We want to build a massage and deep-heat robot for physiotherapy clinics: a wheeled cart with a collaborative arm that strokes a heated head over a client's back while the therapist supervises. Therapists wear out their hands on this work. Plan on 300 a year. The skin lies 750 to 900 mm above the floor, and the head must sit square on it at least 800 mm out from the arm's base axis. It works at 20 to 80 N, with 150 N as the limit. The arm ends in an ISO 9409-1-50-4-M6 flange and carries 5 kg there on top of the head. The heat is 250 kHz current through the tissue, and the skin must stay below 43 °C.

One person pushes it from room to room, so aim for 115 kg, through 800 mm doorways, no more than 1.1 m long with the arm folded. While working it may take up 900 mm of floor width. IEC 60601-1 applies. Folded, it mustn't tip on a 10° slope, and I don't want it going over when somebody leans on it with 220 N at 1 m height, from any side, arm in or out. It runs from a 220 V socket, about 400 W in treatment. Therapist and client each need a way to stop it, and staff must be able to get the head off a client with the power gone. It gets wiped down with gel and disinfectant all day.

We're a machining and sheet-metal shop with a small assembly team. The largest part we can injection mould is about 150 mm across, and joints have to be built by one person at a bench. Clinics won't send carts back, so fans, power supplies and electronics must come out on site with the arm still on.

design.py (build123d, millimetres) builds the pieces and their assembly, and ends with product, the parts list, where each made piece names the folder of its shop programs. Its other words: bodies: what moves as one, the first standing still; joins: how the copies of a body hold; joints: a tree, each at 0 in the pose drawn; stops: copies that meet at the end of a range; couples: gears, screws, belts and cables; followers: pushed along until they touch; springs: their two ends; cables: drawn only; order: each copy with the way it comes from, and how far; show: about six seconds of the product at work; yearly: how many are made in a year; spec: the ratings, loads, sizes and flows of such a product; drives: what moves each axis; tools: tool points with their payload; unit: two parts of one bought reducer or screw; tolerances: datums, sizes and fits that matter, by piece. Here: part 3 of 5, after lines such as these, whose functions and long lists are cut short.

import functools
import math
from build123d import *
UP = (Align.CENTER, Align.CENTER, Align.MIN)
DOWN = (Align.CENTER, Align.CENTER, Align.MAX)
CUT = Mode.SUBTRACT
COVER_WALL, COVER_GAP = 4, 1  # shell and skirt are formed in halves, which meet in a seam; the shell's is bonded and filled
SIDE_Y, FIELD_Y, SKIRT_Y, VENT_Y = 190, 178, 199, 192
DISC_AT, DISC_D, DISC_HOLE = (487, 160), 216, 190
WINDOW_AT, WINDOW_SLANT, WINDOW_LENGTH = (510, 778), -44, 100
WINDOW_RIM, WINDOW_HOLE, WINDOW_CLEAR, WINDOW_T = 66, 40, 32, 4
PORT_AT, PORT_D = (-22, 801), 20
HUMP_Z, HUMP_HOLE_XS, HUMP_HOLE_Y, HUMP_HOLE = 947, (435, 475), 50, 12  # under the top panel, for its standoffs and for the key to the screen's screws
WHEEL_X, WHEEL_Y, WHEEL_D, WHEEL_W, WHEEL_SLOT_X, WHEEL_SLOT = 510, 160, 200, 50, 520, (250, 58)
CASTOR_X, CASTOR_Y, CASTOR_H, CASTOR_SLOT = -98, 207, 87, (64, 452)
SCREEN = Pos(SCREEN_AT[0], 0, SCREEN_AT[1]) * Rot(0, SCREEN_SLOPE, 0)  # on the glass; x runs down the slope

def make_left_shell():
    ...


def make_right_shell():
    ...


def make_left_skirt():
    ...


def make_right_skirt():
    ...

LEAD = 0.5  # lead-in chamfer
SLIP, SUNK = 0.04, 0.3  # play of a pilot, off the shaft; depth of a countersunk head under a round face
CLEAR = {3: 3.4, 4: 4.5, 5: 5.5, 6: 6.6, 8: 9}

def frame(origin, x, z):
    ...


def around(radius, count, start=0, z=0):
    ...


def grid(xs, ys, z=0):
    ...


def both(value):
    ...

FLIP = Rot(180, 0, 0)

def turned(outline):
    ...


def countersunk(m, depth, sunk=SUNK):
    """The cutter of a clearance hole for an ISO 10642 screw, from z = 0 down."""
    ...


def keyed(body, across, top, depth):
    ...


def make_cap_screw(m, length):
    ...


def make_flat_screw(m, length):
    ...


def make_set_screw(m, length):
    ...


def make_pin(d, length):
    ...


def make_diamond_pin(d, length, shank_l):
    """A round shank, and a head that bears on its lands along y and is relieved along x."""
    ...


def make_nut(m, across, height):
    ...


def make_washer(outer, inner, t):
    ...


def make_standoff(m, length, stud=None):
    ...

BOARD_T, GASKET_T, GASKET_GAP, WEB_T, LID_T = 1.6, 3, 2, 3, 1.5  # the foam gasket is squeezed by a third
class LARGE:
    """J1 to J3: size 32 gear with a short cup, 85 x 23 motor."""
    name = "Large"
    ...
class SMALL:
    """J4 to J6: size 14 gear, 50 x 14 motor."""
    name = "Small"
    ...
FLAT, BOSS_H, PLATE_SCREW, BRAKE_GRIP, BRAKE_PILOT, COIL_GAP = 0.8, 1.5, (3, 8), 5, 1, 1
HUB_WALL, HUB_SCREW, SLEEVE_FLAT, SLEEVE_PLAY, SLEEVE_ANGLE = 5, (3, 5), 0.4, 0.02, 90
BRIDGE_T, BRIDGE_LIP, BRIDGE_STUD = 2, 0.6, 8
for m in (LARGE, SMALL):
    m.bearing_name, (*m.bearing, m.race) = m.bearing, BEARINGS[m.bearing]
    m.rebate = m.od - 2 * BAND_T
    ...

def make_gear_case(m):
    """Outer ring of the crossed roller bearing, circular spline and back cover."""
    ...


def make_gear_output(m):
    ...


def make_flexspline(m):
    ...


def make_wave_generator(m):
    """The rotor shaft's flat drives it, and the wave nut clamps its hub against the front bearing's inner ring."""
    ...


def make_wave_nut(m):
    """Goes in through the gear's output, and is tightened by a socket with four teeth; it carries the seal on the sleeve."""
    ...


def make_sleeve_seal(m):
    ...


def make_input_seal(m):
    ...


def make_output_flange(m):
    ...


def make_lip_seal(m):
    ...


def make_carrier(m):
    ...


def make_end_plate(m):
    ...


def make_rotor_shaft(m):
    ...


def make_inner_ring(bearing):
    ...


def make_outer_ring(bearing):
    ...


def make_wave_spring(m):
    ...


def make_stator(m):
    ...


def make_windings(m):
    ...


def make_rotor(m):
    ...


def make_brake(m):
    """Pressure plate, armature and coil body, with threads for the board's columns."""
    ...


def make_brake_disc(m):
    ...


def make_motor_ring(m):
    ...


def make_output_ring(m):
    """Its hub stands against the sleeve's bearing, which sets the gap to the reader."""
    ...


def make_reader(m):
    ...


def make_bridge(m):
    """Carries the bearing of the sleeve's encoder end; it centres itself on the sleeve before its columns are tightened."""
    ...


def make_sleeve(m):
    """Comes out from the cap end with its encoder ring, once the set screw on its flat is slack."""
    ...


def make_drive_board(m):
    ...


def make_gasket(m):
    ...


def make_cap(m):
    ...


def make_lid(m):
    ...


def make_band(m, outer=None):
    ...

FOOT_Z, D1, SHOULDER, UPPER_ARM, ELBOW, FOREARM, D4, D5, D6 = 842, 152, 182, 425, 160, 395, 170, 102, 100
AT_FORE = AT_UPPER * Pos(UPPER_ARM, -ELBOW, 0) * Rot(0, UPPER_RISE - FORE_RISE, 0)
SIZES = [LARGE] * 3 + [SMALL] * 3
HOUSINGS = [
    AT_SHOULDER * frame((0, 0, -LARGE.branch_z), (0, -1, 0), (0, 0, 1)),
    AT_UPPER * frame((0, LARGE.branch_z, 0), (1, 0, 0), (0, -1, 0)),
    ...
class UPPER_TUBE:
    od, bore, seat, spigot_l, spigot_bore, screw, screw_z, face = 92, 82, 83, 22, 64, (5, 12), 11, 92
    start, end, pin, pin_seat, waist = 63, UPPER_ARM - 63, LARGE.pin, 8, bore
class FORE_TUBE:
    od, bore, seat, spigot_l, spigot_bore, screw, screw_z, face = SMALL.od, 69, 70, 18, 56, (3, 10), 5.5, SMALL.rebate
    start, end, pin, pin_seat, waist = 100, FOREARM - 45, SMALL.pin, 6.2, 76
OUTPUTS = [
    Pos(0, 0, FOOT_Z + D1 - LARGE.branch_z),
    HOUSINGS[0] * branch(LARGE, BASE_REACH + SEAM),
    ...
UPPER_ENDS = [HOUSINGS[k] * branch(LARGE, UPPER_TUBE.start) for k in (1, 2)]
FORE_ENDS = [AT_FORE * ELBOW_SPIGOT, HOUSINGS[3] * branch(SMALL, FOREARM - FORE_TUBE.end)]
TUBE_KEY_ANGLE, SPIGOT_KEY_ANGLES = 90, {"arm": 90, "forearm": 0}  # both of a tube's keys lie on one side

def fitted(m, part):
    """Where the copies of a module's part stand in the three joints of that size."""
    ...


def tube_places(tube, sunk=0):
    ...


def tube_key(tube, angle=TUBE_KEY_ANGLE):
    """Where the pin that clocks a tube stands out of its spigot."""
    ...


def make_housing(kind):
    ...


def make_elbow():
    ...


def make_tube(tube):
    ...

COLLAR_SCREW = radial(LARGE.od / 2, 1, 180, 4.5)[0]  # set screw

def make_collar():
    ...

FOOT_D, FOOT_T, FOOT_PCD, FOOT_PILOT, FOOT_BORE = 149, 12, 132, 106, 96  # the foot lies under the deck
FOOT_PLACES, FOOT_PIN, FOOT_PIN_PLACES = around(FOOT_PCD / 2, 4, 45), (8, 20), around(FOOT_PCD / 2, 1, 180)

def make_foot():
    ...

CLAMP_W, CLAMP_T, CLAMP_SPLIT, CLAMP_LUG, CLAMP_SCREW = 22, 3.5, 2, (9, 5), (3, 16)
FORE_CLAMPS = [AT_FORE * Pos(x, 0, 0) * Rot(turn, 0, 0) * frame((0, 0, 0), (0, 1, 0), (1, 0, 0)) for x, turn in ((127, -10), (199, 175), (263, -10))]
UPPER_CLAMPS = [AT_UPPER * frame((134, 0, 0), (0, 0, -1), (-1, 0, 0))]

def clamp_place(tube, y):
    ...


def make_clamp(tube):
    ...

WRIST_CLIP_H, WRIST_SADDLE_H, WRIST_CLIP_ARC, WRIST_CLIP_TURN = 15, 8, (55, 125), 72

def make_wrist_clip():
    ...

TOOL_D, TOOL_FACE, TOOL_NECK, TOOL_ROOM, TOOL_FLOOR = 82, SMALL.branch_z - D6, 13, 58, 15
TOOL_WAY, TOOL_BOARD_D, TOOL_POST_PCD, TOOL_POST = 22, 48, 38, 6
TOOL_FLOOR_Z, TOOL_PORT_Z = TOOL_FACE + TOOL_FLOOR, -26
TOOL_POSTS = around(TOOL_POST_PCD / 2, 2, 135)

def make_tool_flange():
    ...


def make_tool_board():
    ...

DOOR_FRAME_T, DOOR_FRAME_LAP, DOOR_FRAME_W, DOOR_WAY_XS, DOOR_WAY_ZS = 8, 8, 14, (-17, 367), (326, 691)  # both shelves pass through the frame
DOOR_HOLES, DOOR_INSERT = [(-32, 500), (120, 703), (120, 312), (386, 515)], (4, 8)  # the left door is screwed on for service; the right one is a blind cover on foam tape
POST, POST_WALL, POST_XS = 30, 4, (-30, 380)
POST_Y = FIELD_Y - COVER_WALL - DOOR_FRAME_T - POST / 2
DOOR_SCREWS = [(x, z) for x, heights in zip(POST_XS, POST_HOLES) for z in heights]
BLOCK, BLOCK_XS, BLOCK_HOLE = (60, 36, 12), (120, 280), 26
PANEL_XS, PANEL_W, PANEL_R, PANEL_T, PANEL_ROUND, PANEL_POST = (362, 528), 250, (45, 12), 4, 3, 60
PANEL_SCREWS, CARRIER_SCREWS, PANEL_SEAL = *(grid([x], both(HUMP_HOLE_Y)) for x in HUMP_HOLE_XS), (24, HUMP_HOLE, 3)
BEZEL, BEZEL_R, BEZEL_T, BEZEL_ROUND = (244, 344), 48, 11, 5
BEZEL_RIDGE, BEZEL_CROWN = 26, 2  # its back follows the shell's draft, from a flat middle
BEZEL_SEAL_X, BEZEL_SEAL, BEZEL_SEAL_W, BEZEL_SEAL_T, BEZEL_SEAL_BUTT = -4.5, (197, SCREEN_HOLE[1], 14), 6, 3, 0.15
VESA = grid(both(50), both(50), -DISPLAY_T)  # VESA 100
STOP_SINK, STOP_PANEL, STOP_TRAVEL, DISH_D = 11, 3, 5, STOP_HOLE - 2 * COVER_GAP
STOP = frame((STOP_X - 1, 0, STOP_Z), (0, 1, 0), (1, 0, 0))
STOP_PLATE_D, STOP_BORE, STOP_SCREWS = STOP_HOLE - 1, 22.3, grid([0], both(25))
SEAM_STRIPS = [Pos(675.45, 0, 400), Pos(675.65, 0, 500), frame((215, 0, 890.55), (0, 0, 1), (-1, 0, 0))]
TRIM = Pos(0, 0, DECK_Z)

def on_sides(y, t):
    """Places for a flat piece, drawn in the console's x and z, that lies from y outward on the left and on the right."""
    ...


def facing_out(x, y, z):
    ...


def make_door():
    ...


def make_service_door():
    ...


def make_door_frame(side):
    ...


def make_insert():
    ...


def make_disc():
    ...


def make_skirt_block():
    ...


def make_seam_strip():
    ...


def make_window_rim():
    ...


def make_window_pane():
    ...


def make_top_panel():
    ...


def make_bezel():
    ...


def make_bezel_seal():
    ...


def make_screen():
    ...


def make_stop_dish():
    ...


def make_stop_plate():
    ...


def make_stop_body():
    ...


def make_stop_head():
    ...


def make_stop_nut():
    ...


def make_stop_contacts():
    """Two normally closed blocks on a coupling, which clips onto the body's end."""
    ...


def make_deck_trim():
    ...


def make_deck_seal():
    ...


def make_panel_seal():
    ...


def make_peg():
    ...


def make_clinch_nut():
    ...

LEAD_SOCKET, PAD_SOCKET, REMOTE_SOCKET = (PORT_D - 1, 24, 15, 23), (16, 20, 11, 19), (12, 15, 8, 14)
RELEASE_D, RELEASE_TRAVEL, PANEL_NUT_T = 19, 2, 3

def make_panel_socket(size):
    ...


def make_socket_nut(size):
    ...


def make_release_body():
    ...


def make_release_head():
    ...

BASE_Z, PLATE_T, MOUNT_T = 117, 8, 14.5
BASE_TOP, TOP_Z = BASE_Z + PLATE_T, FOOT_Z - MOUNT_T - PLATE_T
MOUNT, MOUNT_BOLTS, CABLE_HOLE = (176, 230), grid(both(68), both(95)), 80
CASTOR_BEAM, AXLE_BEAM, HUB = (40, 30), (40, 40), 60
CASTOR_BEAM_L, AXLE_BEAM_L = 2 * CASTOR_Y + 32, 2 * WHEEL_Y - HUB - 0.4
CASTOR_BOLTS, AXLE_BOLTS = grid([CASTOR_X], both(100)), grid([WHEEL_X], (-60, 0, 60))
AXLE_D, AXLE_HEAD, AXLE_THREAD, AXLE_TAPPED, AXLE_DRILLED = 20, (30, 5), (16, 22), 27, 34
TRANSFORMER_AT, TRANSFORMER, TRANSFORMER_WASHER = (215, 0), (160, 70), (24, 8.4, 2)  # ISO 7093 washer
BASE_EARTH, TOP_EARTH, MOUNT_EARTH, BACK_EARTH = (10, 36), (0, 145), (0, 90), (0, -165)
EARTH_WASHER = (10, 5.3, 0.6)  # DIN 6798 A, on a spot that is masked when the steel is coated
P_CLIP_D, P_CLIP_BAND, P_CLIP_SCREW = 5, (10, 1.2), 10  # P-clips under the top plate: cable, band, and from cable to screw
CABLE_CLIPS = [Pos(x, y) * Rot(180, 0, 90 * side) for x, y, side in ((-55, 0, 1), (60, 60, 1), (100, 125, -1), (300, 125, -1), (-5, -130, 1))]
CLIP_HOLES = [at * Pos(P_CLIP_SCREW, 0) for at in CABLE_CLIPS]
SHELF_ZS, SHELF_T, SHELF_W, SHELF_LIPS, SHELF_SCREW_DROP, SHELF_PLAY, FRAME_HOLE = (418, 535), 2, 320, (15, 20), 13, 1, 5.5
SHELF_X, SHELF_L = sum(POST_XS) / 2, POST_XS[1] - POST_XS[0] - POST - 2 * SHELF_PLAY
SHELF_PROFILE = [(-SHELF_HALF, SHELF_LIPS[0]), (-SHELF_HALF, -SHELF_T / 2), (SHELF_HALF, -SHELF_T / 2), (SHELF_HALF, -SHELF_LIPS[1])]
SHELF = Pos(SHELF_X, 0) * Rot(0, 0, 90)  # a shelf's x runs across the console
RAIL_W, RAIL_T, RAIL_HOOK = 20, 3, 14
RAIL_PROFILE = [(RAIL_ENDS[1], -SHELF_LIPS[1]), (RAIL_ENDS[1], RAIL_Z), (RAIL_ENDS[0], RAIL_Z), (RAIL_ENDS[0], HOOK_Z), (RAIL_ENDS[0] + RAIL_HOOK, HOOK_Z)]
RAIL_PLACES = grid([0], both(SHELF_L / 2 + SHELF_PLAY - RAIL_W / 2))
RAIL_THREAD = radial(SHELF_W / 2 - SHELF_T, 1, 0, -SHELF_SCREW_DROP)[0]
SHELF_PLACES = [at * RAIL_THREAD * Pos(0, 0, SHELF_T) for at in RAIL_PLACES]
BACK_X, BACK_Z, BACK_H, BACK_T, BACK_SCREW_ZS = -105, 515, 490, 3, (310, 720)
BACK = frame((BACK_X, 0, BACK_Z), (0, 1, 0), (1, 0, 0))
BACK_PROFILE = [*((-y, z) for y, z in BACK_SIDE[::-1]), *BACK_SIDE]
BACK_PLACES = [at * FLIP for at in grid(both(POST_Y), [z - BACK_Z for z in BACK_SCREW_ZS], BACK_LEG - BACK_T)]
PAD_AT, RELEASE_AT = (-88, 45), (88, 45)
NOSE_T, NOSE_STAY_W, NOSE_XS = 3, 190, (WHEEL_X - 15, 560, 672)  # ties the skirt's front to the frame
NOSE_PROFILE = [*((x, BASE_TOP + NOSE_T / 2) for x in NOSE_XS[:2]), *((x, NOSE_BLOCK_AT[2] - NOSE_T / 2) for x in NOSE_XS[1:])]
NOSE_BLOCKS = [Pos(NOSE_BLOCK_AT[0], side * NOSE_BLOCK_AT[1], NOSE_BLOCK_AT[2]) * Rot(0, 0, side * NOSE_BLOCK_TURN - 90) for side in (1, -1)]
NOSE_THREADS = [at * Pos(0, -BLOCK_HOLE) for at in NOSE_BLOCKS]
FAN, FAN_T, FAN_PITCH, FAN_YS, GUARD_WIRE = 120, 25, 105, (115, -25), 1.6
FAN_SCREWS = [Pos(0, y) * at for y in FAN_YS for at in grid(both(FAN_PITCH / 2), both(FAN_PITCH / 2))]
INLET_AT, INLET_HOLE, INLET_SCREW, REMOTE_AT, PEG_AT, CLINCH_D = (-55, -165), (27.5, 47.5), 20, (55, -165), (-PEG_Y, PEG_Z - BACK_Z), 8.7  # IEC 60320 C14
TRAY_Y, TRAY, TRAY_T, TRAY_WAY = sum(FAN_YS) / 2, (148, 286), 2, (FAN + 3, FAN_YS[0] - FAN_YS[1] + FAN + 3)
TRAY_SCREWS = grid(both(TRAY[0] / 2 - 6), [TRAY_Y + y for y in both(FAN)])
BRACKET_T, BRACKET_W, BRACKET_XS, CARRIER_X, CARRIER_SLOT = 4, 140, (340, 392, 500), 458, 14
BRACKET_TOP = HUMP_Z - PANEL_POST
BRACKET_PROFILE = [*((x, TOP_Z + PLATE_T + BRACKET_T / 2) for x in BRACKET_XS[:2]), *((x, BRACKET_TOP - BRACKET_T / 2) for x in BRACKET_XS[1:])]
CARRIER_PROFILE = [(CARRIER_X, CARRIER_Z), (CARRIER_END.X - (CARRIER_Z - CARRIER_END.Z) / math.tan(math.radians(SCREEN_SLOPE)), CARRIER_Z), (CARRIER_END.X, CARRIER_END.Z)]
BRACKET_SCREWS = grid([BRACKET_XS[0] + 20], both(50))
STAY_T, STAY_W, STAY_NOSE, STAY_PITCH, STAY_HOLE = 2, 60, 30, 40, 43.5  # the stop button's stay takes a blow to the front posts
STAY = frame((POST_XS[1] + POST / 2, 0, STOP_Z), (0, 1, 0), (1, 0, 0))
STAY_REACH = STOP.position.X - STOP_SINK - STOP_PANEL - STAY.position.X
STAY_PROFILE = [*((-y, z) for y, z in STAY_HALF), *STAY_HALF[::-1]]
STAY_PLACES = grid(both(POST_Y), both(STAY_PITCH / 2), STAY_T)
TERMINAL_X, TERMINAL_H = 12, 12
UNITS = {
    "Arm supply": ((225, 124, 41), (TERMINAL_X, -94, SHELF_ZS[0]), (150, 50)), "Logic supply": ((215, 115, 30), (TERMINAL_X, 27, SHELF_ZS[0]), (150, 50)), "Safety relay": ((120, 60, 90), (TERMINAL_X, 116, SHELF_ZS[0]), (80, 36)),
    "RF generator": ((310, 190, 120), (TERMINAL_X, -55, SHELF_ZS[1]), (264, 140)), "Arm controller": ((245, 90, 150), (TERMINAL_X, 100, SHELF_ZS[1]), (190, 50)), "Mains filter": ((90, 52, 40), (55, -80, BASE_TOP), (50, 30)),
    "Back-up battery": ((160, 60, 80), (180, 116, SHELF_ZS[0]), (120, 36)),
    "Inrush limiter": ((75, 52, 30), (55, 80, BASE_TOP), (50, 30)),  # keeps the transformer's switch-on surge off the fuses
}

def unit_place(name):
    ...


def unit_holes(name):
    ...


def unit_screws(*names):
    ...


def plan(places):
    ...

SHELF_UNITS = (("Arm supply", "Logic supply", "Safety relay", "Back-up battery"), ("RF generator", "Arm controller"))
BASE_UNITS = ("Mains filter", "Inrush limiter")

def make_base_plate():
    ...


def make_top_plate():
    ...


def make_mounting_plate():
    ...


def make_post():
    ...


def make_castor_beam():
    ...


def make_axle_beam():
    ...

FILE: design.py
def bent(profile, t, width):
    """A strip of that centre line in x and z, bent with an inside radius of its thickness."""
    with BuildPart() as strip:
        with BuildSketch(Plane.XZ):
            with BuildLine():
                FilletPolyline(*profile, radius=1.5 * t)
                offset(amount=t / 2, side=Side.BOTH)
            make_face()
            for end, inner in ((profile[0], profile[1]), (profile[-1], profile[-2])):
                with Locations(end):
                    Rectangle(t, 2 * t, rotation=math.degrees(math.atan2(end[1] - inner[1], end[0] - inner[0])), align=(Align.MIN, Align.CENTER), mode=CUT)
        extrude(amount=width / 2, both=True)
    return strip.part


@functools.cache
def make_shelf():
    strip = bent(SHELF_PROFILE, SHELF_T, SHELF_L)
    with BuildPart() as shelf:
        add(strip)
        with Locations(SHELF_PLACES):
            Hole(FRAME_HOLE / 2, SHELF_T)
        with Locations(plan(SHELF.inverse() * at for at in unit_screws(*SHELF_UNITS[0], *SHELF_UNITS[1]))):
            Hole(CLEAR[4] / 2, SHELF_T)
    return shelf.part


@functools.cache
def make_rail():
    strip = bent(RAIL_PROFILE, RAIL_T, RAIL_W)
    with BuildPart() as rail:
        add(strip)
        with Locations(RAIL_THREAD):
            Hole(2, RAIL_T)
    return rail.part


def make_nose_stay():
    strip = bent(NOSE_PROFILE, NOSE_T, NOSE_STAY_W)
    with BuildPart() as stay:
        add(strip)
        with Locations([Pos(0, 0, BASE_TOP + NOSE_T) * at for at in AXLE_BOLTS]):
            Hole(CLEAR[8] / 2, NOSE_T)
        with Locations(NOSE_THREADS):
            Hole(2.5, NOSE_T)
    return stay.part


def make_rear_panel():
    strip = bent(BACK_PROFILE, BACK_T, BACK_H)
    with BuildPart() as panel:
        add(strip)
        with Locations(BACK_PLACES):
            Hole(FRAME_HOLE / 2, BACK_T)
        with BuildSketch():
            with Locations((0, TRAY_Y)):
                RectangleRounded(*TRAY_WAY, 6)
            with Locations(TRAY_SCREWS):
                Circle(2)
            with Locations(INLET_AT):
                RectangleRounded(*INLET_HOLE, 1)
                with Locations(grid(both(INLET_SCREW), [0])):
                    Circle(CLEAR[3] / 2)
            for at, thread in ((REMOTE_AT, REMOTE_SOCKET[0]), (PAD_AT, PAD_SOCKET[0]), (RELEASE_AT, RELEASE_D)):
                with Locations(at):
                    Circle(thread / 2 + 0.15)
            with Locations(BACK_EARTH):
                Circle(2.5)
            with Locations(PEG_AT):
                Circle(CLINCH_D / 2)
        extrude(amount=BACK_T, mode=CUT)
    return panel.part


def make_fan_tray():
    with BuildPart() as tray:
        with BuildSketch():
            with Locations((0, TRAY_Y)):
                RectangleRounded(*TRAY, 6)
            for y in FAN_YS:
                for k in range(-5, 6):
                    with Locations((0, y + 9 * k)):
                        SlotOverall(2 * round(math.sqrt(54 ** 2 - (9 * k) ** 2)), 5, mode=CUT)
            with Locations(FAN_SCREWS, TRAY_SCREWS):
                Circle(CLEAR[4] / 2, mode=CUT)
        extrude(amount=TRAY_T)
    return tray.part


def make_screen_bracket():
    strip = bent(BRACKET_PROFILE, BRACKET_T, BRACKET_W)
    with BuildPart() as bracket:
        add(strip)
        with Locations([Pos(0, 0, TOP_Z + PLATE_T + BRACKET_T) * at for at in BRACKET_SCREWS]):
            Hole(CLEAR[5] / 2, BRACKET_T)
        for places, m in ((PANEL_SCREWS, 4), (CARRIER_SCREWS, 5)):
            with Locations([Pos(0, 0, BRACKET_TOP) * at for at in places]):
                Hole(m / 2, BRACKET_T)
    return bracket.part


def make_screen_carrier():
    strip = bent(CARRIER_PROFILE, BRACKET_T, BRACKET_W)
    with BuildPart() as carrier:
        add(strip)
        with BuildSketch(Plane.XY.offset(BRACKET_TOP)):
            with Locations(CARRIER_SCREWS):
                SlotOverall(CARRIER_SLOT, CLEAR[5])
        extrude(amount=BRACKET_T, mode=CUT)
        with Locations([SCREEN * at for at in VESA]):
            Hole(CLEAR[4] / 2, BRACKET_T)
    return carrier.part


def make_stop_stay():
    strip = bent(STAY_PROFILE, STAY_T, STAY_W)
    with BuildPart() as stay:
        add(strip)
        with Locations(STAY_PLACES):
            Hole(CLEAR[4] / 2, STAY_T)
        with Locations((0, 0, STAY_REACH)):
            Hole(STAY_HOLE / 2, STAY_T)
            with Locations(STOP_SCREWS):
                Hole(1.5, STAY_T)
    return stay.part


@functools.cache
def make_cable_clip():
    """The cable runs along y, over x = 0."""
    (width, t), end = P_CLIP_BAND, P_CLIP_SCREW + 5
    with BuildPart() as clip:
        with BuildSketch(Plane.XZ):
            Rectangle(end, 2 * t, align=(Align.MIN, Align.MIN))
            with Locations((0, P_CLIP_D / 2 + t)):
                Circle(P_CLIP_D / 2 + t)
                Circle(P_CLIP_D / 2, mode=CUT)
        extrude(amount=width / 2, both=True)
        fillet(clip.edges().filter_by(Axis.Z).group_by(Axis.X)[-1], 4)
        with Locations((P_CLIP_SCREW, 0, 2 * t)):
            Hole(2.2, 2 * t)
    return clip.part


@functools.cache
def make_wheel():
    rim, edge = WHEEL_D - 22, (HUB - WHEEL_W) / 2
    return turned([(AXLE_D, 0), (28, 0), (28, 1), (57, 1), (57, 26.5), (rim - 13, 26.5), (rim - 13, edge), (rim, edge), (rim, HUB - edge), (rim - 13, HUB - edge), (rim - 13, 33.5), (57, 33.5), (57, HUB - 1), (28, HUB - 1), (28, HUB), (AXLE_D, HUB)])


@functools.cache
def make_tread():
    edge = (HUB - WHEEL_W) / 2
    return turned([(WHEEL_D - 22, edge), (WHEEL_D, edge, -6), (WHEEL_D, HUB - edge, -6), (WHEEL_D - 22, HUB - edge)])


@functools.cache
def make_axle():
    (m, length), (head_d, head_t), shoulder = AXLE_THREAD, AXLE_HEAD, HUB + 0.4
    return keyed(turned([(0, -length), (m, -length, 1.5), (m, 0), (AXLE_D - 0.05, 0), (AXLE_D - 0.05, shoulder), (head_d, shoulder), (head_d, shoulder + head_t, 1), (0, shoulder + head_t)]), 10, shoulder + head_t, 8)


CASTOR_D, CASTOR_W, CASTOR_GAP, CASTOR_TRAIL = 75, 62, 19, 26
CASTOR_AXLE = frame((CASTOR_TRAIL, 0, CASTOR_D / 2 - CASTOR_H), (1, 0, 0), (0, 1, 0))


@functools.cache
def make_castor_stem():
    pin = turned([(0, -37), (10, -37), (10, 15, 1), (0, 15)])
    with BuildPart() as stem:
        add(pin)
        with BuildSketch():
            RegularPolygon(8, 6, major_radius=False)
        extrude(amount=-3)
    return stem.part


@functools.cache
def make_castor_body():
    with BuildPart() as body:
        with Locations((0, 0, -3.1)):
            Cylinder(CASTOR_GAP / 2 - 0.2, 44, align=DOWN)
        with Locations(CASTOR_AXLE):
            Cylinder(CASTOR_D / 2 - 2, CASTOR_GAP - 0.6)
            with Locations((CASTOR_D * 0.4, -CASTOR_D * 0.36, 0)):
                Box(24, 3.5, CASTOR_GAP - 0.6)  # brake pedal
            Cylinder(4.1, CASTOR_GAP, mode=CUT)
        Cylinder(5.05, 37.1, align=DOWN, mode=CUT)
    return body.part


@functools.cache
def make_castor_wheels():
    inner, outer = CASTOR_GAP / 2, CASTOR_W / 2
    return turned([(0, -outer), (CASTOR_D, -outer, -2.5), (CASTOR_D, -inner, -2.5), (8, -inner), (8, inner), (CASTOR_D, inner, -2.5), (CASTOR_D, outer, -2.5), (0, outer)])


def make_unit(name):
    length, width, height = UNITS[name][0]
    with BuildPart() as unit:
        Box(length, width, height, align=(Align.MIN, Align.CENTER, Align.MIN))
        with Locations((0, 0, 2 * TERMINAL_H - 4)):
            Box(17, width, height, align=(Align.MIN, Align.CENTER, Align.MIN), mode=CUT)
            with Locations((8, 0)):
                with GridLocations(0, 9.5, 1, min(int(width / 10), 9)):
                    Cylinder(3, 2, align=UP)
        with Locations((length / 2 + 8, 0, height)):
            with GridLocations(12, 0, int(length / 20), 1):
                Box(4, width * 0.7, 2, align=DOWN, mode=CUT)
        with Locations([at * FLIP for at in unit_holes(name)]):
            Hole(2, 6)
    return unit.part


def make_transformer():
    d, height = TRANSFORMER
    return turned([(CLEAR[8], 0), (d, 0, -16), (d, height, -16), (CLEAR[8], height)])


@functools.cache
def make_fan_frame():
    with BuildPart() as duct:
        with BuildSketch():
            RectangleRounded(FAN, FAN, 6)
            Circle(57.8, mode=CUT)
            with GridLocations(FAN_PITCH, FAN_PITCH, 2, 2):
                Circle(2.15, mode=CUT)
        extrude(amount=FAN_T)
        Cylinder(21, 3.4, align=UP)
        Cylinder(2, 15, align=UP)
        with PolarLocations(39, 4):
            Box(40, 4, 3.4, align=UP)
    return duct.part


@functools.cache
def make_fan_guard():
    with BuildPart() as guard:
        with BuildSketch():
            for radius in range(58, 9, -8):
                Circle(radius)
                Circle(radius - GUARD_WIRE, mode=CUT)
            for angle in both(45):
                Rectangle(FAN_PITCH * math.sqrt(2), GUARD_WIRE, rotation=angle)
            with GridLocations(FAN_PITCH, FAN_PITCH, 2, 2):
                Circle(4.5)
                Circle(2.25, mode=CUT)
        extrude(amount=GUARD_WIRE)
    return guard.part


@functools.cache
def make_fan_rotor():
    with BuildPart() as rotor:
        with Locations((0, 0, 3.6)):
            Cylinder(21, 20, align=UP)
            Cylinder(2.05, 11.5, align=UP, mode=CUT)
        with Locations([at * Rot(30, 0, 0) for at in around(36, 7, 0, 14)]):
            Box(36, 17, 1.2)
    return rotor.part


def make_inlet():
    sink = countersunk(3, 3, 0)
    with BuildPart() as inlet:
        with BuildSketch():
            RectangleRounded(31, 51.5, 2)
            SlotOverall(50, 12)
        extrude(amount=3)
        with BuildSketch():
            RectangleRounded(INLET_HOLE[0] - 0.5, INLET_HOLE[1] - 0.5, 1.5)
        extrude(amount=-24)
        with Locations(grid((-7, 0, 7), [-13.5], -24)):
            Box(0.8, 6.3, 8, align=DOWN)  # tabs
        with Locations((0, -13.5, 3)):
            Box(24, 16, 16, align=DOWN, mode=CUT)
            with Locations(grid(both(7), [-2], -3), (0, 2, -1)):
                Box(2, 4, 16, align=DOWN)
        with Locations((0, 14, 3)):
            Box(19, 13, 3, align=UP)  # two-pole rocker
        with Locations((0, 0.3, 3)):
            Box(22, 7, 1, align=UP)  # fuse drawer
        with Locations(grid(both(INLET_SCREW), [0], 3)):
            add(sink, mode=CUT)
    return inlet.part


# ---------------------------------------------------------------- console: stabilisers
# Two legs lie side by side under the base plate, between castors and vents. For treatment each is drawn out down its slope, until it clicks in and its foot stands on the floor.
# It slides dry in a hard-anodised guide, where it cocks and locks under load. Its z points outward from the guide's mouth, and its y up.
LEG_XS, LEG_REACH, LEG_SLOPE, LEG_TRAVEL = (0, 34), 380, 7.5, 240  # left and right; the feet stand LEG_REACH from the middle when they are out
LEG_D, LEG_PLAY, LEG_NOSE, LEG_HELD, LEG_FLAT, LEG_CHAMFER = 25, 0.2, 28, 65, 8.5, 1.5
LEG_FOOT_AT, LEG_FOOT_Z, LEG_SPOT_FACE, LEG_NUT = 14, 29.5, (20, 9), (10, 16, 5)
LEG_FOOT_BASE, LEG_FOOT_HEX, LEG_FOOT_H, LEG_FOOT_STUD = (30, 5), (17, 7), 14, (10, 30)
LEG_GUIDE, LEG_GUIDE_YS, LEG_TENON, LEG_TENON_PLAY, LEG_BOLT_PITCH, LEG_BOLT_THREAD = (40, 90), (-20, 55), (24, 46, 6), 0.4, 68, 20
# Two cross pins lie over the leg's flat: they keep the foot upright, and the flat's ends stop on them. Between them a ball plunger drops into a dimple at each stop.
LEG_PIN, LEG_PIN_ZS, LEG_PIN_GAP, LEG_PIN_PRESS = (6, LEG_GUIDE[0]), (-24, -44), 0.3, 0.02
DETENT_GAP, DETENT_WAY, DIMPLE_D = 0.5, 11, 4.8
BALL_PLUNGER_D = 10  # thread, M
BALL_PLUNGER_L = 23  # body length, without the nose
BALL_PLUNGER_NOSE = 6  # ball diameter
BALL_PLUNGER_S = 2  # stroke; the nose stands out as far
BALL_PLUNGER_SLOT = 0  # screwdriver slot's width; 0 with a hexagon socket
BALL_PLUNGER_HEX = 5  # hexagon socket across flats; 0 with a slot
BALL_PLUNGER_DEEP = 4  # depth of the slot or socket
# A sensor looks down on the flat, and sees steel only when the leg is right out and its round tail has come under it.
LEG_SENSOR, LEG_SENSOR_THREAD, LEG_SENSOR_NUT, LEG_SENSOR_Z, LEG_SENSOR_GAP, LEG_SENSOR_WAY = (8, 65), (1, 50), (8, 13, 4), -55, 0.7, 8.5
LEG_WAY_DEPTH = 26  # of the clearance holes over the threads of plunger and sensor
LEG_TAIL, DETENT_Z, LEG_FLAT_ZS = -LEG_TRAVEL - LEG_HELD, sum(LEG_PIN_ZS) / 2, (LEG_PIN_ZS[1] - LEG_PIN[0] / 2 - LEG_TRAVEL, LEG_PIN_ZS[0] + LEG_PIN[0] / 2)
LEGS = [Pos(x, 0) * Rot(0, 0, turn) * Pos(0, -LEG_REACH, LEG_FOOT_Z) * Rot(90 + LEG_SLOPE, 0, 0) * Pos(0, 0, -LEG_TRAVEL - LEG_FOOT_AT) for x, turn in zip(LEG_XS, (180, 0))]
LEG_UP, PLUMB = Rot(-90, 0, 0), Rot(-90 - LEG_SLOPE, 0, 0)  # square to a leg, and upright
LEG_MIDDLE = Pos(0, 0, -LEG_GUIDE[1] / 2)
LEG_SEAT = LEG_MIDDLE * Pos(0, (BASE_Z - (LEGS[0] * LEG_MIDDLE).position.Z) / math.cos(math.radians(LEG_SLOPE))) * PLUMB
LEG_BOLTS = grid([0], both(LEG_BOLT_PITCH / 2))
LEG_SEATS, LEG_BOLT_PLACES = [leg * LEG_SEAT for leg in LEGS], [leg * LEG_SEAT * at for leg in LEGS for at in LEG_BOLTS]
LEG_FOOT = Pos(0, 0, LEG_FOOT_AT) * PLUMB
LEG_NUT_SEAT = LEG_FOOT * Pos(0, 0, -LEG_SPOT_FACE[1]) * FLIP
LEG_PINS = [Pos(LEG_GUIDE[0] / 2, LEG_FLAT + LEG_PIN_GAP + LEG_PIN[0] / 2, z) * Rot(0, 90, 0) for z in LEG_PIN_ZS]
DIMPLES = [Pos(0, LEG_FLAT, z) * LEG_UP for z in (DETENT_Z, DETENT_Z - LEG_TRAVEL)]
DETENT_MOUTH, LEG_SENSOR_MOUTH = (Pos(0, LEG_GUIDE_YS[1], z) * LEG_UP for z in (DETENT_Z, LEG_SENSOR_Z))
DETENT_NOSE, LEG_SENSOR_FACE = DIMPLES[0] * Pos(0, 0, DETENT_GAP) * FLIP, Pos(0, (LEG_D - LEG_PLAY) / 2 + LEG_SENSOR_GAP, LEG_SENSOR_Z) * LEG_UP
DETENT_OUT = DETENT_GAP + DIMPLE_D / 2 - BALL_PLUNGER_NOSE / 2 * (math.sqrt(2) - 1)  # so far the ball stands out when it lies in a dimple


def leg_outline(d):
    return [(0, LEG_TAIL), (d, LEG_TAIL, LEG_CHAMFER + (d - LEG_D) / 2), (d, LEG_NOSE, LEG_CHAMFER + (d - LEG_D) / 2), (0, LEG_NOSE)]


@functools.cache
def make_stabiliser_leg():
    body, dimple = turned(leg_outline(LEG_D - LEG_PLAY)), turned([(0, -DIMPLE_D / 2), (DIMPLE_D, 0), (0, 0)])
    with BuildPart() as leg:
        add(body)
        with Locations((0, LEG_FLAT, LEG_FLAT_ZS[0])):
            Box(LEG_D, LEG_D, LEG_FLAT_ZS[1] - LEG_FLAT_ZS[0], align=(Align.CENTER, Align.MIN, Align.MIN), mode=CUT)
        with Locations(DIMPLES):
            add(dimple, mode=CUT)
        with Locations(LEG_NUT_SEAT):
            Cylinder(LEG_SPOT_FACE[0] / 2, LEG_D, align=UP, mode=CUT)
            Cylinder(LEG_FOOT_STUD[0] / 2, LEG_D, align=DOWN, mode=CUT)
    return leg.part


@functools.cache
def make_stabiliser_guide():
    """A tenon on its slanted seat finds its window in the base plate."""
    (width, length), (bottom, top) = LEG_GUIDE, LEG_GUIDE_YS
    bore = turned([(0, -length), (LEG_D, -length), (LEG_D, -LEAD), (LEG_D + 2 * LEAD, 0), (0, 0)])
    with BuildPart() as guide:
        with Locations((0, bottom)):
            Box(width, top - bottom, length, align=(Align.CENTER, Align.MIN, Align.MAX))
        with BuildSketch(Plane(LEG_SEAT)):
            Rectangle(2 * width, 2 * length)
            RectangleRounded(*LEG_TENON, mode=CUT)
        extrude(amount=top, mode=CUT)
        add(bore, mode=CUT)
        with Locations([LEG_SEAT * at for at in LEG_BOLTS]):
            Cylinder(4, LEG_BOLT_THREAD, align=DOWN, mode=CUT)
        with Locations(LEG_PINS):
            Cylinder((LEG_PIN[0] - LEG_PIN_PRESS) / 2, width, align=DOWN, mode=CUT)
        for at, m, clear in ((DETENT_MOUTH, BALL_PLUNGER_D, DETENT_WAY), (LEG_SENSOR_MOUTH, LEG_SENSOR[0], LEG_SENSOR_WAY)):
            with Locations(at):
                Cylinder(clear / 2, LEG_WAY_DEPTH, align=DOWN, mode=CUT)
                Cylinder(m / 2, top, align=DOWN, mode=CUT)
    return guide.part


@functools.cache
def make_levelling_foot():
    (d, rim), (across, hexagon), (m, stud) = LEG_FOOT_BASE, LEG_FOOT_HEX, LEG_FOOT_STUD
    body = turned([(0, -LEG_FOOT_H), (d, -LEG_FOOT_H, LEAD), (d, rim - LEG_FOOT_H, -2), (across - 1, -hexagon), (m, -hexagon), (m, stud, 1), (0, stud)])
    with BuildPart() as foot:
        add(body)
        with BuildSketch():
            RegularPolygon(across / 2, 6, major_radius=False)
        extrude(amount=-hexagon)
    return foot.part

def make_ball_plunger_body():
    r = BALL_PLUNGER_NOSE / 2
    lip = 0.12 * r
    mouth = math.sqrt(r * r - max(0, r - BALL_PLUNGER_S - lip) ** 2) + 0.02
    with BuildPart() as body:
        with Locations((0, 0, -BALL_PLUNGER_L / 2)):
            Cylinder(BALL_PLUNGER_D / 2, BALL_PLUNGER_L)
        chamfer(body.edges().filter_by(GeomType.CIRCLE), 0.08 * BALL_PLUNGER_D)
        with Locations((0, 0, -lip / 2)):
            Cylinder(mouth, lip, mode=Mode.SUBTRACT)  # rolled in, keeps the ball
        with Locations((0, 0, -lip - 0.3 * BALL_PLUNGER_L)):
            Cylinder(r + 0.05, 0.6 * BALL_PLUNGER_L, mode=Mode.SUBTRACT)  # room for the spring
        if BALL_PLUNGER_SLOT:
            with Locations((0, 0, BALL_PLUNGER_DEEP / 2 - BALL_PLUNGER_L)):
                Box(2 * BALL_PLUNGER_D, BALL_PLUNGER_SLOT, BALL_PLUNGER_DEEP, mode=Mode.SUBTRACT)
        else:
            with BuildSketch(Plane.XY.offset(-BALL_PLUNGER_L)):
                RegularPolygon(BALL_PLUNGER_HEX / 2, 6, major_radius=False)
            extrude(amount=BALL_PLUNGER_DEEP, mode=Mode.SUBTRACT)
    return body.part


def make_ball_plunger_ball():
    with BuildPart() as ball:
        with Locations((0, 0, BALL_PLUNGER_S - BALL_PLUNGER_NOSE / 2)):
            Sphere(BALL_PLUNGER_NOSE / 2)
    return ball.part


@functools.cache
def make_leg_sensor():
    (m, length), (_, thread) = LEG_SENSOR, LEG_SENSOR_THREAD
    return turned([(0, 0), (m, 0, LEAD), (m, thread, LEAD), (m - 1.4, thread), (m - 1.4, length, LEAD), (0, length)])


# ---------------------------------------------------------------- assembly
def placed(piece, places):
    return [at * piece for at in places]


def on(parent, places, then=Location()):
    return [parent * at * then for at in places]


def sunk(depth):
    return Pos(0, 0, -depth)


def band_at(k):
    return OUTPUTS[k] * Pos(0, 0, -SIZES[k].spigot_l)


DOOR_FRAMES = on_sides(POST_Y + POST / 2, DOOR_FRAME_T)
DOOR_SCREW_PLACES = [facing_out(x, FIELD_Y - COVER_WALL - 0.1, z)[side] for side in (0, 1) for x, z in DOOR_SCREWS]
WINDOWS = [at * Rot(0, 0, turn) for at, turn in zip(facing_out(WINDOW_AT[0], SIDE_Y, WINDOW_AT[1]), (-WINDOW_SLANT, WINDOW_SLANT))]
BLOCKS = [Pos(x, side * (VENT_Y - COVER_WALL), BASE_TOP) * Rot(0, 0, 90 - 90 * side) for side in (1, -1) for x in BLOCK_XS] + NOSE_BLOCKS
WHEELS = facing_out(WHEEL_X, AXLE_BEAM_L / 2, WHEEL_D / 2)
CASTORS = [Pos(CASTOR_X, side * CASTOR_Y, CASTOR_H) for side in (1, -1)]
SHELVES = [Pos(0, 0, z) * SHELF for z in SHELF_ZS]
SHELF_SCREWS = [shelf * at for shelf in SHELVES for at in SHELF_PLACES]
FANS, FAN_TRAY = [BACK * Pos(0, y) for y in FAN_YS], BACK * sunk(TRAY_T)
BEZEL_SEALS = [SCREEN * Pos(BEZEL_SEAL_X, 0, -BEZEL_T) * Rot(0, 0, turn) * Pos(0, BEZEL_RIDGE / 2) * Rot(-BEZEL_CROWN, 0, 0) * Pos(0, -BEZEL_RIDGE / 2, -BEZEL_SEAL_T) for turn in (0, 180)]
LEAD_PORT, PAD_PORT, REMOTE_PORT, RELEASE = facing_out(PORT_AT[0], SIDE_Y, PORT_AT[1])[1], *(BACK * Pos(*at) * FLIP for at in (PAD_AT, REMOTE_AT, RELEASE_AT))
EARTHS = [Pos(*BASE_EARTH, BASE_TOP), Pos(*TOP_EARTH, TOP_Z + PLATE_T), Pos(*MOUNT_EARTH, FOOT_Z), BACK * Pos(*BACK_EARTH, BACK_T)]
EARTH_RINGS = on(Location(), EARTHS, Pos(0, 0, EARTH_WASHER[2]))
CLIP_SCREWS = on(Pos(0, 0, TOP_Z), CLIP_HOLES, Pos(0, 0, 2 * P_CLIP_BAND[1]))
INLET, BUTTON = BACK * Pos(*INLET_AT) * Rot(0, 180, 0), STOP * sunk(STOP_SINK)
COLLARS = [UPPER_ENDS[0], UPPER_ENDS[1] * Rot(0, 0, 180)]
COLLAR_SCREWS = [at * COLLAR_SCREW * sunk((LARGE.od - UPPER_TUBE.od) / 2 - 12) for at in COLLARS]
CLAMPS = [(at, FORE_TUBE) for at in FORE_CLAMPS] + [(at, UPPER_TUBE) for at in UPPER_CLAMPS]
LUG_TOP = CLAMP_SPLIT / 2 + CLAMP_LUG[1]
TUBE_SCREWS = {tube: [end * at for end in ends for at in tube_places(tube, SUNK)] for tube, ends in ((UPPER_TUBE, UPPER_ENDS), (FORE_TUBE, FORE_ENDS))}
TUBE_KEYS = {UPPER_TUBE: on(Location(), UPPER_ENDS, tube_key(UPPER_TUBE)), FORE_TUBE: [FORE_ENDS[0] * tube_key(FORE_TUBE), FORE_ENDS[1] * tube_key(FORE_TUBE, SPIGOT_KEY_ANGLES["forearm"])]}
DOORS = on_sides(FIELD_Y - COVER_WALL, COVER_WALL)
DOOR_FIXINGS = [facing_out(x, FIELD_Y, z)[0] for x, z in DOOR_HOLES]


if __name__ == "__main__":
    assembly = Compound(children=[
        Pos(0, 0, BASE_Z) * make_base_plate(),  # Base plate-1
        *placed(make_post(), grid(POST_XS, both(POST_Y), BASE_Z)),  # Post
        *placed(make_rail(), [shelf * at for shelf in SHELVES for at in RAIL_PLACES]),  # Rail
        Pos(0, 0, TOP_Z) * make_top_plate(),  # Top plate-1
        Pos(0, 0, FOOT_Z - MOUNT_T) * make_mounting_plate(),  # Mounting plate-1
        Pos(CASTOR_X, 0, BASE_Z) * make_castor_beam(),  # Castor beam-1
        Pos(WHEEL_X, 0, BASE_Z) * make_axle_beam(),  # Axle beam-1
        Location() * make_nose_stay(),  # Nose stay-1
        *placed(make_pin(*FOOT_PIN), on(Pos(0, 0, FOOT_Z), FOOT_PIN_PLACES, sunk(FOOT_PIN[1] / 2))),  # Foot pin
        *placed(make_cap_screw(8, 25), on(Pos(0, 0, BASE_TOP), CASTOR_BOLTS) + on(Pos(0, 0, BASE_TOP + NOSE_T), AXLE_BOLTS) + on(Pos(0, 0, FOOT_Z), MOUNT_BOLTS) + on(Pos(0, 0, FOOT_Z + FOOT_T), FOOT_PLACES)),  # Bolt
        *placed(make_wheel(), on(Location(), WHEELS, Pos(0, 0, 0.2))),  # Wheel
        *placed(make_tread(), on(Location(), WHEELS, Pos(0, 0, 0.2))),  # Tread
        *placed(make_axle(), WHEELS),  # Axle
        *placed(make_castor_stem(), CASTORS),  # Castor stem
        *placed(make_castor_body(), CASTORS),  # Castor body
        *placed(make_castor_wheels(), on(Location(), CASTORS, CASTOR_AXLE)),  # Castor wheels
        *placed(make_stabiliser_guide(), LEGS),  # Stabiliser guide
        *placed(make_cap_screw(8, 25), on(Pos(0, 0, PLATE_T), LEG_BOLT_PLACES)),  # Stabiliser bolt
        *placed(make_stabiliser_leg(), LEGS),  # Stabiliser leg
        *placed(make_levelling_foot(), on(Location(), LEGS, LEG_FOOT * sunk(LEG_FOOT_Z - LEG_FOOT_H))),  # Levelling foot
        *placed(make_nut(*LEG_NUT), on(Location(), LEGS, LEG_NUT_SEAT)),  # Levelling nut
        *placed(make_pin(*LEG_PIN), [at for leg in LEGS for at in on(leg, LEG_PINS, sunk(LEG_PIN[1]))]),  # Leg pin
        *placed(make_ball_plunger_body(), on(Location(), LEGS, DETENT_NOSE)),  # Leg plunger
        *placed(make_ball_plunger_ball(), on(Location(), LEGS, DETENT_NOSE * sunk(BALL_PLUNGER_S - DETENT_OUT))),  # Leg plunger ball
        *placed(make_leg_sensor(), on(Location(), LEGS, LEG_SENSOR_FACE)),  # Leg sensor
        *placed(make_nut(*LEG_SENSOR_NUT), on(Location(), LEGS, LEG_SENSOR_MOUTH)),  # Leg sensor nut
        Pos(*TRANSFORMER_AT, BASE_TOP) * make_transformer(),  # Transformer-1
        Pos(*TRANSFORMER_AT, BASE_TOP + TRANSFORMER[1]) * make_washer(*TRANSFORMER_WASHER),  # Transformer washer-1
        Pos(*TRANSFORMER_AT, BASE_TOP + TRANSFORMER[1] + TRANSFORMER_WASHER[2]) * make_cap_screw(8, 80),  # Transformer bolt-1
        *placed(make_washer(*EARTH_WASHER), EARTHS),  # Earth washer
        *placed(make_washer(12, 5.3, 1), EARTH_RINGS),  # Earth terminal
        *placed(make_cap_screw(5, 12), [*on(Location(), EARTH_RINGS[:3], Pos(0, 0, 1)), EARTHS[3] * sunk(BACK_T) * FLIP]),  # Earth screw
        EARTH_RINGS[3] * Pos(0, 0, 1) * make_nut(5, 8, 4.7),  # Earth nut-1
        *placed(make_cable_clip(), on(Pos(0, 0, TOP_Z), CABLE_CLIPS)),  # Cable clip
        unit_place("Mains filter") * make_unit("Mains filter"),  # Mains filter-1
        unit_place("Inrush limiter") * make_unit("Inrush limiter"),  # Inrush limiter-1
        *placed(make_cap_screw(4, 12), on(sunk(PLATE_T), unit_screws(*BASE_UNITS), FLIP)),  # Filter screw
        *placed(make_shelf(), SHELVES),  # Shelf
        unit_place("Arm supply") * make_unit("Arm supply"),  # Arm supply-1
        unit_place("Logic supply") * make_unit("Logic supply"),  # Logic supply-1
        unit_place("Safety relay") * make_unit("Safety relay"),  # Safety relay-1
        unit_place("Back-up battery") * make_unit("Back-up battery"),  # Back-up battery-1
        unit_place("RF generator") * make_unit("RF generator"),  # RF generator-1
        unit_place("Arm controller") * make_unit("Arm controller"),  # Arm controller-1
        *placed(make_cap_screw(4, 6), on(sunk(SHELF_T), unit_screws(*SHELF_UNITS[0], *SHELF_UNITS[1]), FLIP)),  # Unit screw
        *placed(make_cap_screw(4, 10), SHELF_SCREWS + on(BACK, BACK_PLACES) + on(STAY, STAY_PLACES) + CLIP_SCREWS),  # Frame screw
        BACK * make_rear_panel(),  # Rear panel-1
        FAN_TRAY * make_fan_tray(),  # Fan tray-1
        *placed(make_cap_screw(4, 8), on(FAN_TRAY, TRAY_SCREWS, FLIP)),  # Tray screw
        *placed(make_fan_frame(), FANS),  # Fan frame
        *placed(make_fan_rotor(), FANS),  # Fan rotor
        *placed(make_fan_guard(), on(Location(), FANS, Pos(0, 0, FAN_T))),  # Fan guard
        *placed(make_cap_screw(4, 35), on(FAN_TRAY, FAN_SCREWS, FLIP)),  # Fan screw
        *placed(make_nut(4, 7, 3.2), on(BACK * Pos(0, 0, FAN_T + GUARD_WIRE), FAN_SCREWS)),  # Fan nut
        INLET * make_inlet(),  # Mains inlet-1
        *placed(make_flat_screw(3, 10), on(INLET, grid(both(INLET_SCREW), [0], 3))),  # Inlet screw
        *placed(make_nut(3, 5.5, 2.4), on(INLET, grid(both(INLET_SCREW), [0], -BACK_T), FLIP)),  # Inlet nut
        LEAD_PORT * make_panel_socket(LEAD_SOCKET),  # Panel socket-1
        LEAD_PORT * sunk(COVER_WALL) * FLIP * make_socket_nut(LEAD_SOCKET),  # Socket nut-1
        PAD_PORT * make_panel_socket(PAD_SOCKET),  # Pad socket-1
        PAD_PORT * sunk(BACK_T) * FLIP * make_socket_nut(PAD_SOCKET),  # Pad socket nut-1
        REMOTE_PORT * make_panel_socket(REMOTE_SOCKET),  # Remote socket-1
        REMOTE_PORT * sunk(BACK_T) * FLIP * make_socket_nut(REMOTE_SOCKET),  # Remote socket nut-1
        RELEASE * make_release_body(),  # Release switch-1
        RELEASE * make_release_head(),  # Release head-1
        RELEASE * sunk(BACK_T) * FLIP * make_nut(RELEASE_D, RELEASE_D + 3, PANEL_NUT_T),  # Release nut-1
        BACK * Pos(*PEG_AT, BACK_T) * make_clinch_nut(),  # Clinch nut-1
        BACK * Pos(*PEG_AT) * FLIP * make_peg(),  # Lead peg-1
        Location() * make_screen_bracket(),  # Screen bracket-1
        *placed(make_cap_screw(5, 10), on(Pos(0, 0, TOP_Z + PLATE_T + BRACKET_T), BRACKET_SCREWS)),  # Bracket screw
        SCREEN * make_screen(),  # Touchscreen-1
        SCREEN * make_bezel(),  # Bezel-1
        *placed(make_bezel_seal(), BEZEL_SEALS),  # Bezel seal
        Location() * make_screen_carrier(),  # Screen carrier-1
        *placed(make_cap_screw(5, 10), on(Pos(0, 0, BRACKET_TOP + BRACKET_T), CARRIER_SCREWS)),  # Carrier screw
        *placed(make_cap_screw(4, 10), on(SCREEN * sunk(BRACKET_T), VESA, FLIP)),  # Screen screw
        *placed(make_standoff(4, PANEL_POST), on(Pos(0, 0, BRACKET_TOP), PANEL_SCREWS)),  # Panel standoff
        *placed(make_panel_seal(), on(Pos(0, 0, HUMP_Z - PANEL_SEAL[2]), PANEL_SCREWS + CARRIER_SCREWS)),  # Panel seal
        Pos(0, 0, HUMP_Z) * make_top_panel(),  # Top panel-1
        *placed(make_flat_screw(4, 10), on(Pos(0, 0, HUMP_Z + PANEL_T - 0.1), PANEL_SCREWS)),  # Panel screw
        Location() * make_left_skirt(),  # Left skirt-1
        Location() * make_right_skirt(),  # Right skirt-1
        *placed(make_skirt_block(), BLOCKS),  # Skirt block
        *placed(make_cap_screw(5, 20), on(Location(), BLOCKS, Pos(0, -BLOCK_HOLE, BLOCK[2]))),  # Block screw
        *placed(make_disc(), facing_out(DISC_AT[0], SKIRT_Y, DISC_AT[1])),  # Side disc
        Location() * make_left_shell(),  # Left shell-1
        Location() * make_right_shell(),  # Right shell-1
        *placed(make_seam_strip(), SEAM_STRIPS),  # Seam strip
        DOOR_FRAMES[0] * make_door_frame("Left"),  # Left door frame-1
        DOOR_FRAMES[1] * make_door_frame("Right"),  # Right door frame-1
        *placed(make_flat_screw(4, 16), DOOR_SCREW_PLACES),  # Door frame screw
        *placed(make_insert(), on(Location(), DOOR_FIXINGS, sunk(COVER_WALL))),  # Door insert
        DOORS[0] * make_service_door(),  # Service door-1
        DOORS[1] * make_door(),  # Door-1
        *placed(make_flat_screw(4, 10), on(Location(), DOOR_FIXINGS, sunk(0.1))),  # Door screw
        *placed(make_window_rim(), WINDOWS),  # Window rim
        *placed(make_window_pane(), on(Location(), WINDOWS, sunk(WINDOW_T))),  # Window pane
        STAY * make_stop_stay(),  # Stop stay-1
        BUTTON * sunk(STOP_PANEL) * make_stop_plate(),  # Stop plate-1
        *placed(make_flat_screw(3, 8), on(BUTTON, STOP_SCREWS, sunk(0.1))),  # Stop screw
        STOP * make_stop_dish(),  # Stop dish-1
        BUTTON * make_stop_body(),  # Stop switch-1
        BUTTON * make_stop_head(),  # Stop head-1
        BUTTON * sunk(STOP_PANEL) * make_stop_nut(),  # Stop nut-1
        BUTTON * make_stop_contacts(),  # Stop contacts-1
        TRIM * make_deck_trim(),  # Deck trim-1
        TRIM * make_deck_seal(),  # Deck seal-1
        OUTPUTS[0] * make_foot(),  # Foot-1
        HOUSINGS[0] * make_housing("base"),  # Base housing-1
        *placed(make_housing("arm"), HOUSINGS[1:3]),  # Arm housing
        HOUSINGS[3] * make_housing("forearm"),  # Forearm housing-1
        HOUSINGS[4] * make_housing("wrist"),  # Wrist housing-1
        HOUSINGS[5] * make_housing("hand"),  # Hand housing-1
        *placed(make_gear_case(LARGE), fitted(LARGE, "gear case")),  # Large gear case
        *placed(make_gear_output(LARGE), fitted(LARGE, "gear output")),  # Large gear output
        *placed(make_flexspline(LARGE), fitted(LARGE, "flexspline")),  # Large flexspline
        *placed(make_wave_generator(LARGE), fitted(LARGE, "wave generator")),  # Large wave generator
        *placed(make_input_seal(LARGE), fitted(LARGE, "input seal")),  # Large input seal
        *placed(make_wave_nut(LARGE), fitted(LARGE, "wave nut")),  # Large wave nut
        *placed(make_sleeve_seal(LARGE), fitted(LARGE, "sleeve seal")),  # Large sleeve seal
        *placed(make_cap_screw(*LARGE.gear_screw), fitted(LARGE, "gear screw")),  # Large gear screw
        *placed(make_diamond_pin(*LARGE.diamond), fitted(LARGE, "gear pin")),  # Large gear pin
        *placed(make_output_flange(LARGE), fitted(LARGE, "output flange")),  # Large output flange
        *placed(make_pin(*LARGE.pin), fitted(LARGE, "flange pin")),  # Large flange pin
        *placed(make_cap_screw(*LARGE.out_screw), fitted(LARGE, "output screw")),  # Large output screw
        *placed(make_lip_seal(LARGE), fitted(LARGE, "lip seal")),  # Large lip seal
        *placed(make_carrier(LARGE), fitted(LARGE, "carrier")),  # Large carrier
        *placed(make_cap_screw(*LARGE.carrier_screw), fitted(LARGE, "carrier screw")),  # Large carrier screw
        *placed(make_outer_ring(LARGE.bearing_name), fitted(LARGE, "outer ring")),  # Large outer ring
        *placed(make_inner_ring(LARGE.bearing_name), fitted(LARGE, "inner ring")),  # Large inner ring
        *placed(make_wave_spring(LARGE), fitted(LARGE, "wave spring")),  # Large wave spring
        *placed(make_stator(LARGE), fitted(LARGE, "stator")),  # Large stator
        *placed(make_windings(LARGE), fitted(LARGE, "windings")),  # Large windings
        *placed(make_rotor(LARGE), fitted(LARGE, "rotor")),  # Large rotor
        *placed(make_rotor_shaft(LARGE), fitted(LARGE, "rotor shaft")),  # Large rotor shaft
        *placed(make_end_plate(LARGE), fitted(LARGE, "end plate")),  # Large end plate
        *placed(make_flat_screw(*PLATE_SCREW), fitted(LARGE, "plate screw")),  # Large plate screw
        *placed(make_brake(LARGE), fitted(LARGE, "brake")),  # Large brake
        *placed(make_brake_disc(LARGE), fitted(LARGE, "brake disc")),  # Large brake disc
        *placed(make_cap_screw(*LARGE.brake_screw), fitted(LARGE, "brake screw")),  # Large brake screw

        *placed(make_sleeve(LARGE), fitted(LARGE, "sleeve")),  # Large sleeve
        *placed(make_set_screw(*HUB_SCREW), fitted(LARGE, "sleeve screw")),  # Large sleeve screw
        *placed(make_motor_ring(LARGE), fitted(LARGE, "motor ring")),  # Large motor ring
        *placed(make_set_screw(*HUB_SCREW), fitted(LARGE, "ring screw")),  # Large ring screw
        *placed(make_output_ring(LARGE), fitted(LARGE, "output ring")),  # Large output ring
        *placed(make_reader(LARGE), fitted(LARGE, "reader")),  # Large reader
        *placed(make_bridge(LARGE), fitted(LARGE, "bridge")),  # Large bridge
        *placed(make_outer_ring(LARGE.sleeve_bearing), fitted(LARGE, "sleeve outer ring")),  # Large sleeve outer ring
        *placed(make_inner_ring(LARGE.sleeve_bearing), fitted(LARGE, "sleeve inner ring")),  # Large sleeve inner ring
        *placed(make_standoff(3, LARGE.standoffs[0]), fitted(LARGE, "reader standoff")),  # Large reader standoff
        *placed(make_standoff(3, LARGE.standoffs[1], BRIDGE_STUD), fitted(LARGE, "board standoff")),  # Large board standoff
        *placed(make_standoff(3, LARGE.standoffs[2]), fitted(LARGE, "cap standoff")),  # Large cap standoff
        *placed(make_drive_board(LARGE), fitted(LARGE, "drive board")),  # Large drive board
        *placed(make_gasket(LARGE), fitted(LARGE, "gasket")),  # Large gasket
        *placed(make_cap(LARGE), fitted(LARGE, "cap")),  # Large cap
        *placed(make_flat_screw(3, 8), fitted(LARGE, "cap screw")),  # Large cap screw
        *placed(make_lid(LARGE), fitted(LARGE, "lid")),  # Large lid
        *placed(make_flat_screw(*LARGE.seam_screw), fitted(LARGE, "seam screw")),  # Large seam screw
        *placed(make_gear_case(SMALL), fitted(SMALL, "gear case")),  # Small gear case
        *placed(make_gear_output(SMALL), fitted(SMALL, "gear output")),  # Small gear output
        *placed(make_flexspline(SMALL), fitted(SMALL, "flexspline")),  # Small flexspline
        *placed(make_wave_generator(SMALL), fitted(SMALL, "wave generator")),  # Small wave generator
        *placed(make_input_seal(SMALL), fitted(SMALL, "input seal")),  # Small input seal
        *placed(make_wave_nut(SMALL), fitted(SMALL, "wave nut")),  # Small wave nut
        *placed(make_sleeve_seal(SMALL), fitted(SMALL, "sleeve seal")),  # Small sleeve seal
        *placed(make_cap_screw(*SMALL.gear_screw), fitted(SMALL, "gear screw")),  # Small gear screw
        *placed(make_diamond_pin(*SMALL.diamond), fitted(SMALL, "gear pin")),  # Small gear pin
        *placed(make_output_flange(SMALL), fitted(SMALL, "output flange")),  # Small output flange
        *placed(make_pin(*SMALL.pin), fitted(SMALL, "flange pin")),  # Small flange pin
        *placed(make_cap_screw(*SMALL.out_screw), fitted(SMALL, "output screw")),  # Small output screw
        *placed(make_lip_seal(SMALL), fitted(SMALL, "lip seal")),  # Small lip seal
        *placed(make_carrier(SMALL), fitted(SMALL, "carrier")),  # Small carrier
        *placed(make_cap_screw(*SMALL.carrier_screw), fitted(SMALL, "carrier screw")),  # Small carrier screw
        *placed(make_outer_ring(SMALL.bearing_name), fitted(SMALL, "outer ring")),  # Small outer ring
        *placed(make_inner_ring(SMALL.bearing_name), fitted(SMALL, "inner ring")),  # Small inner ring
        *placed(make_wave_spring(SMALL), fitted(SMALL, "wave spring")),  # Small wave spring
        *placed(make_stator(SMALL), fitted(SMALL, "stator")),  # Small stator
        *placed(make_windings(SMALL), fitted(SMALL, "windings")),  # Small windings
        *placed(make_rotor(SMALL), fitted(SMALL, "rotor")),  # Small rotor
        *placed(make_rotor_shaft(SMALL), fitted(SMALL, "rotor shaft")),  # Small rotor shaft
        *placed(make_end_plate(SMALL), fitted(SMALL, "end plate")),  # Small end plate
        *placed(make_flat_screw(*PLATE_SCREW), fitted(SMALL, "plate screw")),  # Small plate screw
        *placed(make_brake(SMALL), fitted(SMALL, "brake")),  # Small brake
        *placed(make_brake_disc(SMALL), fitted(SMALL, "brake disc")),  # Small brake disc
        *placed(make_cap_screw(*SMALL.brake_screw), fitted(SMALL, "brake screw")),  # Small brake screw
        *placed(make_sleeve(SMALL), fitted(SMALL, "sleeve")),  # Small sleeve
        *placed(make_set_screw(*HUB_SCREW), fitted(SMALL, "sleeve screw")),  # Small sleeve screw
        *placed(make_motor_ring(SMALL), fitted(SMALL, "motor ring")),  # Small motor ring
        *placed(make_set_screw(*HUB_SCREW), fitted(SMALL, "ring screw")),  # Small ring screw
        *placed(make_output_ring(SMALL), fitted(SMALL, "output ring")),  # Small output ring
        *placed(make_reader(SMALL), fitted(SMALL, "reader")),  # Small reader
        *placed(make_bridge(SMALL), fitted(SMALL, "bridge")),  # Small bridge
        *placed(make_outer_ring(SMALL.sleeve_bearing), fitted(SMALL, "sleeve outer ring")),  # Small sleeve outer ring
        *placed(make_inner_ring(SMALL.sleeve_bearing), fitted(SMALL, "sleeve inner ring")),  # Small sleeve inner ring
        *placed(make_standoff(3, SMALL.standoffs[0]), fitted(SMALL, "reader standoff")),  # Small reader standoff
        *placed(make_standoff(3, SMALL.standoffs[1], BRIDGE_STUD), fitted(SMALL, "board standoff")),  # Small board standoff
        *placed(make_standoff(3, SMALL.standoffs[2]), fitted(SMALL, "cap standoff")),  # Small cap standoff
        *placed(make_drive_board(SMALL), fitted(SMALL, "drive board")),  # Small drive board
        *placed(make_gasket(SMALL), fitted(SMALL, "gasket")),  # Small gasket
        *placed(make_cap(SMALL), fitted(SMALL, "cap")),  # Small cap
        *placed(make_flat_screw(3, 8), fitted(SMALL, "cap screw")),  # Small cap screw
        *placed(make_lid(SMALL), fitted(SMALL, "lid")),  # Small lid
        *placed(make_flat_screw(*SMALL.seam_screw), fitted(SMALL, "seam screw")),  # Small seam screw
        *placed(make_band(LARGE), [band_at(k) for k in (0, 1, 2)]),  # Large band
        *placed(make_band(SMALL), [band_at(3), band_at(4), *on(Location(), FORE_ENDS, Pos(0, 0, 0.4))]),  # Small band
        band_at(5) * make_band(SMALL, TOOL_D),  # Tool band-1
        UPPER_ENDS[0] * make_tube(UPPER_TUBE),  # Upper arm tube-1
        *placed(make_flat_screw(*UPPER_TUBE.screw), TUBE_SCREWS[UPPER_TUBE]),  # Upper tube screw
        *placed(make_pin(*UPPER_TUBE.pin), on(Location(), TUBE_KEYS[UPPER_TUBE], sunk(UPPER_TUBE.pin_seat))),  # Upper tube pin
        *placed(make_collar(), COLLARS),  # Collar
        *placed(make_set_screw(4, 12), COLLAR_SCREWS),  # Collar screw
        AT_FORE * make_elbow(),  # Elbow-1
        FORE_ENDS[0] * make_tube(FORE_TUBE),  # Forearm tube-1
        *placed(make_flat_screw(*FORE_TUBE.screw), TUBE_SCREWS[FORE_TUBE]),  # Forearm tube screw
        *placed(make_pin(*FORE_TUBE.pin), on(Location(), TUBE_KEYS[FORE_TUBE], sunk(FORE_TUBE.pin_seat))),  # Forearm tube pin
        *placed(make_clamp(FORE_TUBE), FORE_CLAMPS),  # Forearm clip
        *placed(make_clamp(UPPER_TUBE), UPPER_CLAMPS),  # Upper arm clip
        *placed(make_cap_screw(*CLAMP_SCREW), [at * clamp_place(tube, LUG_TOP) for at, tube in CLAMPS]),  # Clamp screw
        *placed(make_nut(3, 5.5, 2.4), [at * clamp_place(tube, -LUG_TOP) * FLIP for at, tube in CLAMPS]),  # Clamp nut
        HOUSINGS[5] * Pos(0, 0, SMALL.top + GASKET_GAP + 0.2) * Rot(0, 0, WRIST_CLIP_TURN) * make_wrist_clip(),  # Wrist clip-1
        OUTPUTS[5] * make_tool_flange(),  # Tool flange-1
        *placed(make_standoff(3, TOOL_POST), on(OUTPUTS[5] * Pos(0, 0, TOOL_FLOOR_Z), TOOL_POSTS)),  # Tool standoff
        OUTPUTS[5] * Pos(0, 0, TOOL_FLOOR_Z + TOOL_POST) * make_tool_board(),  # Tool board-1
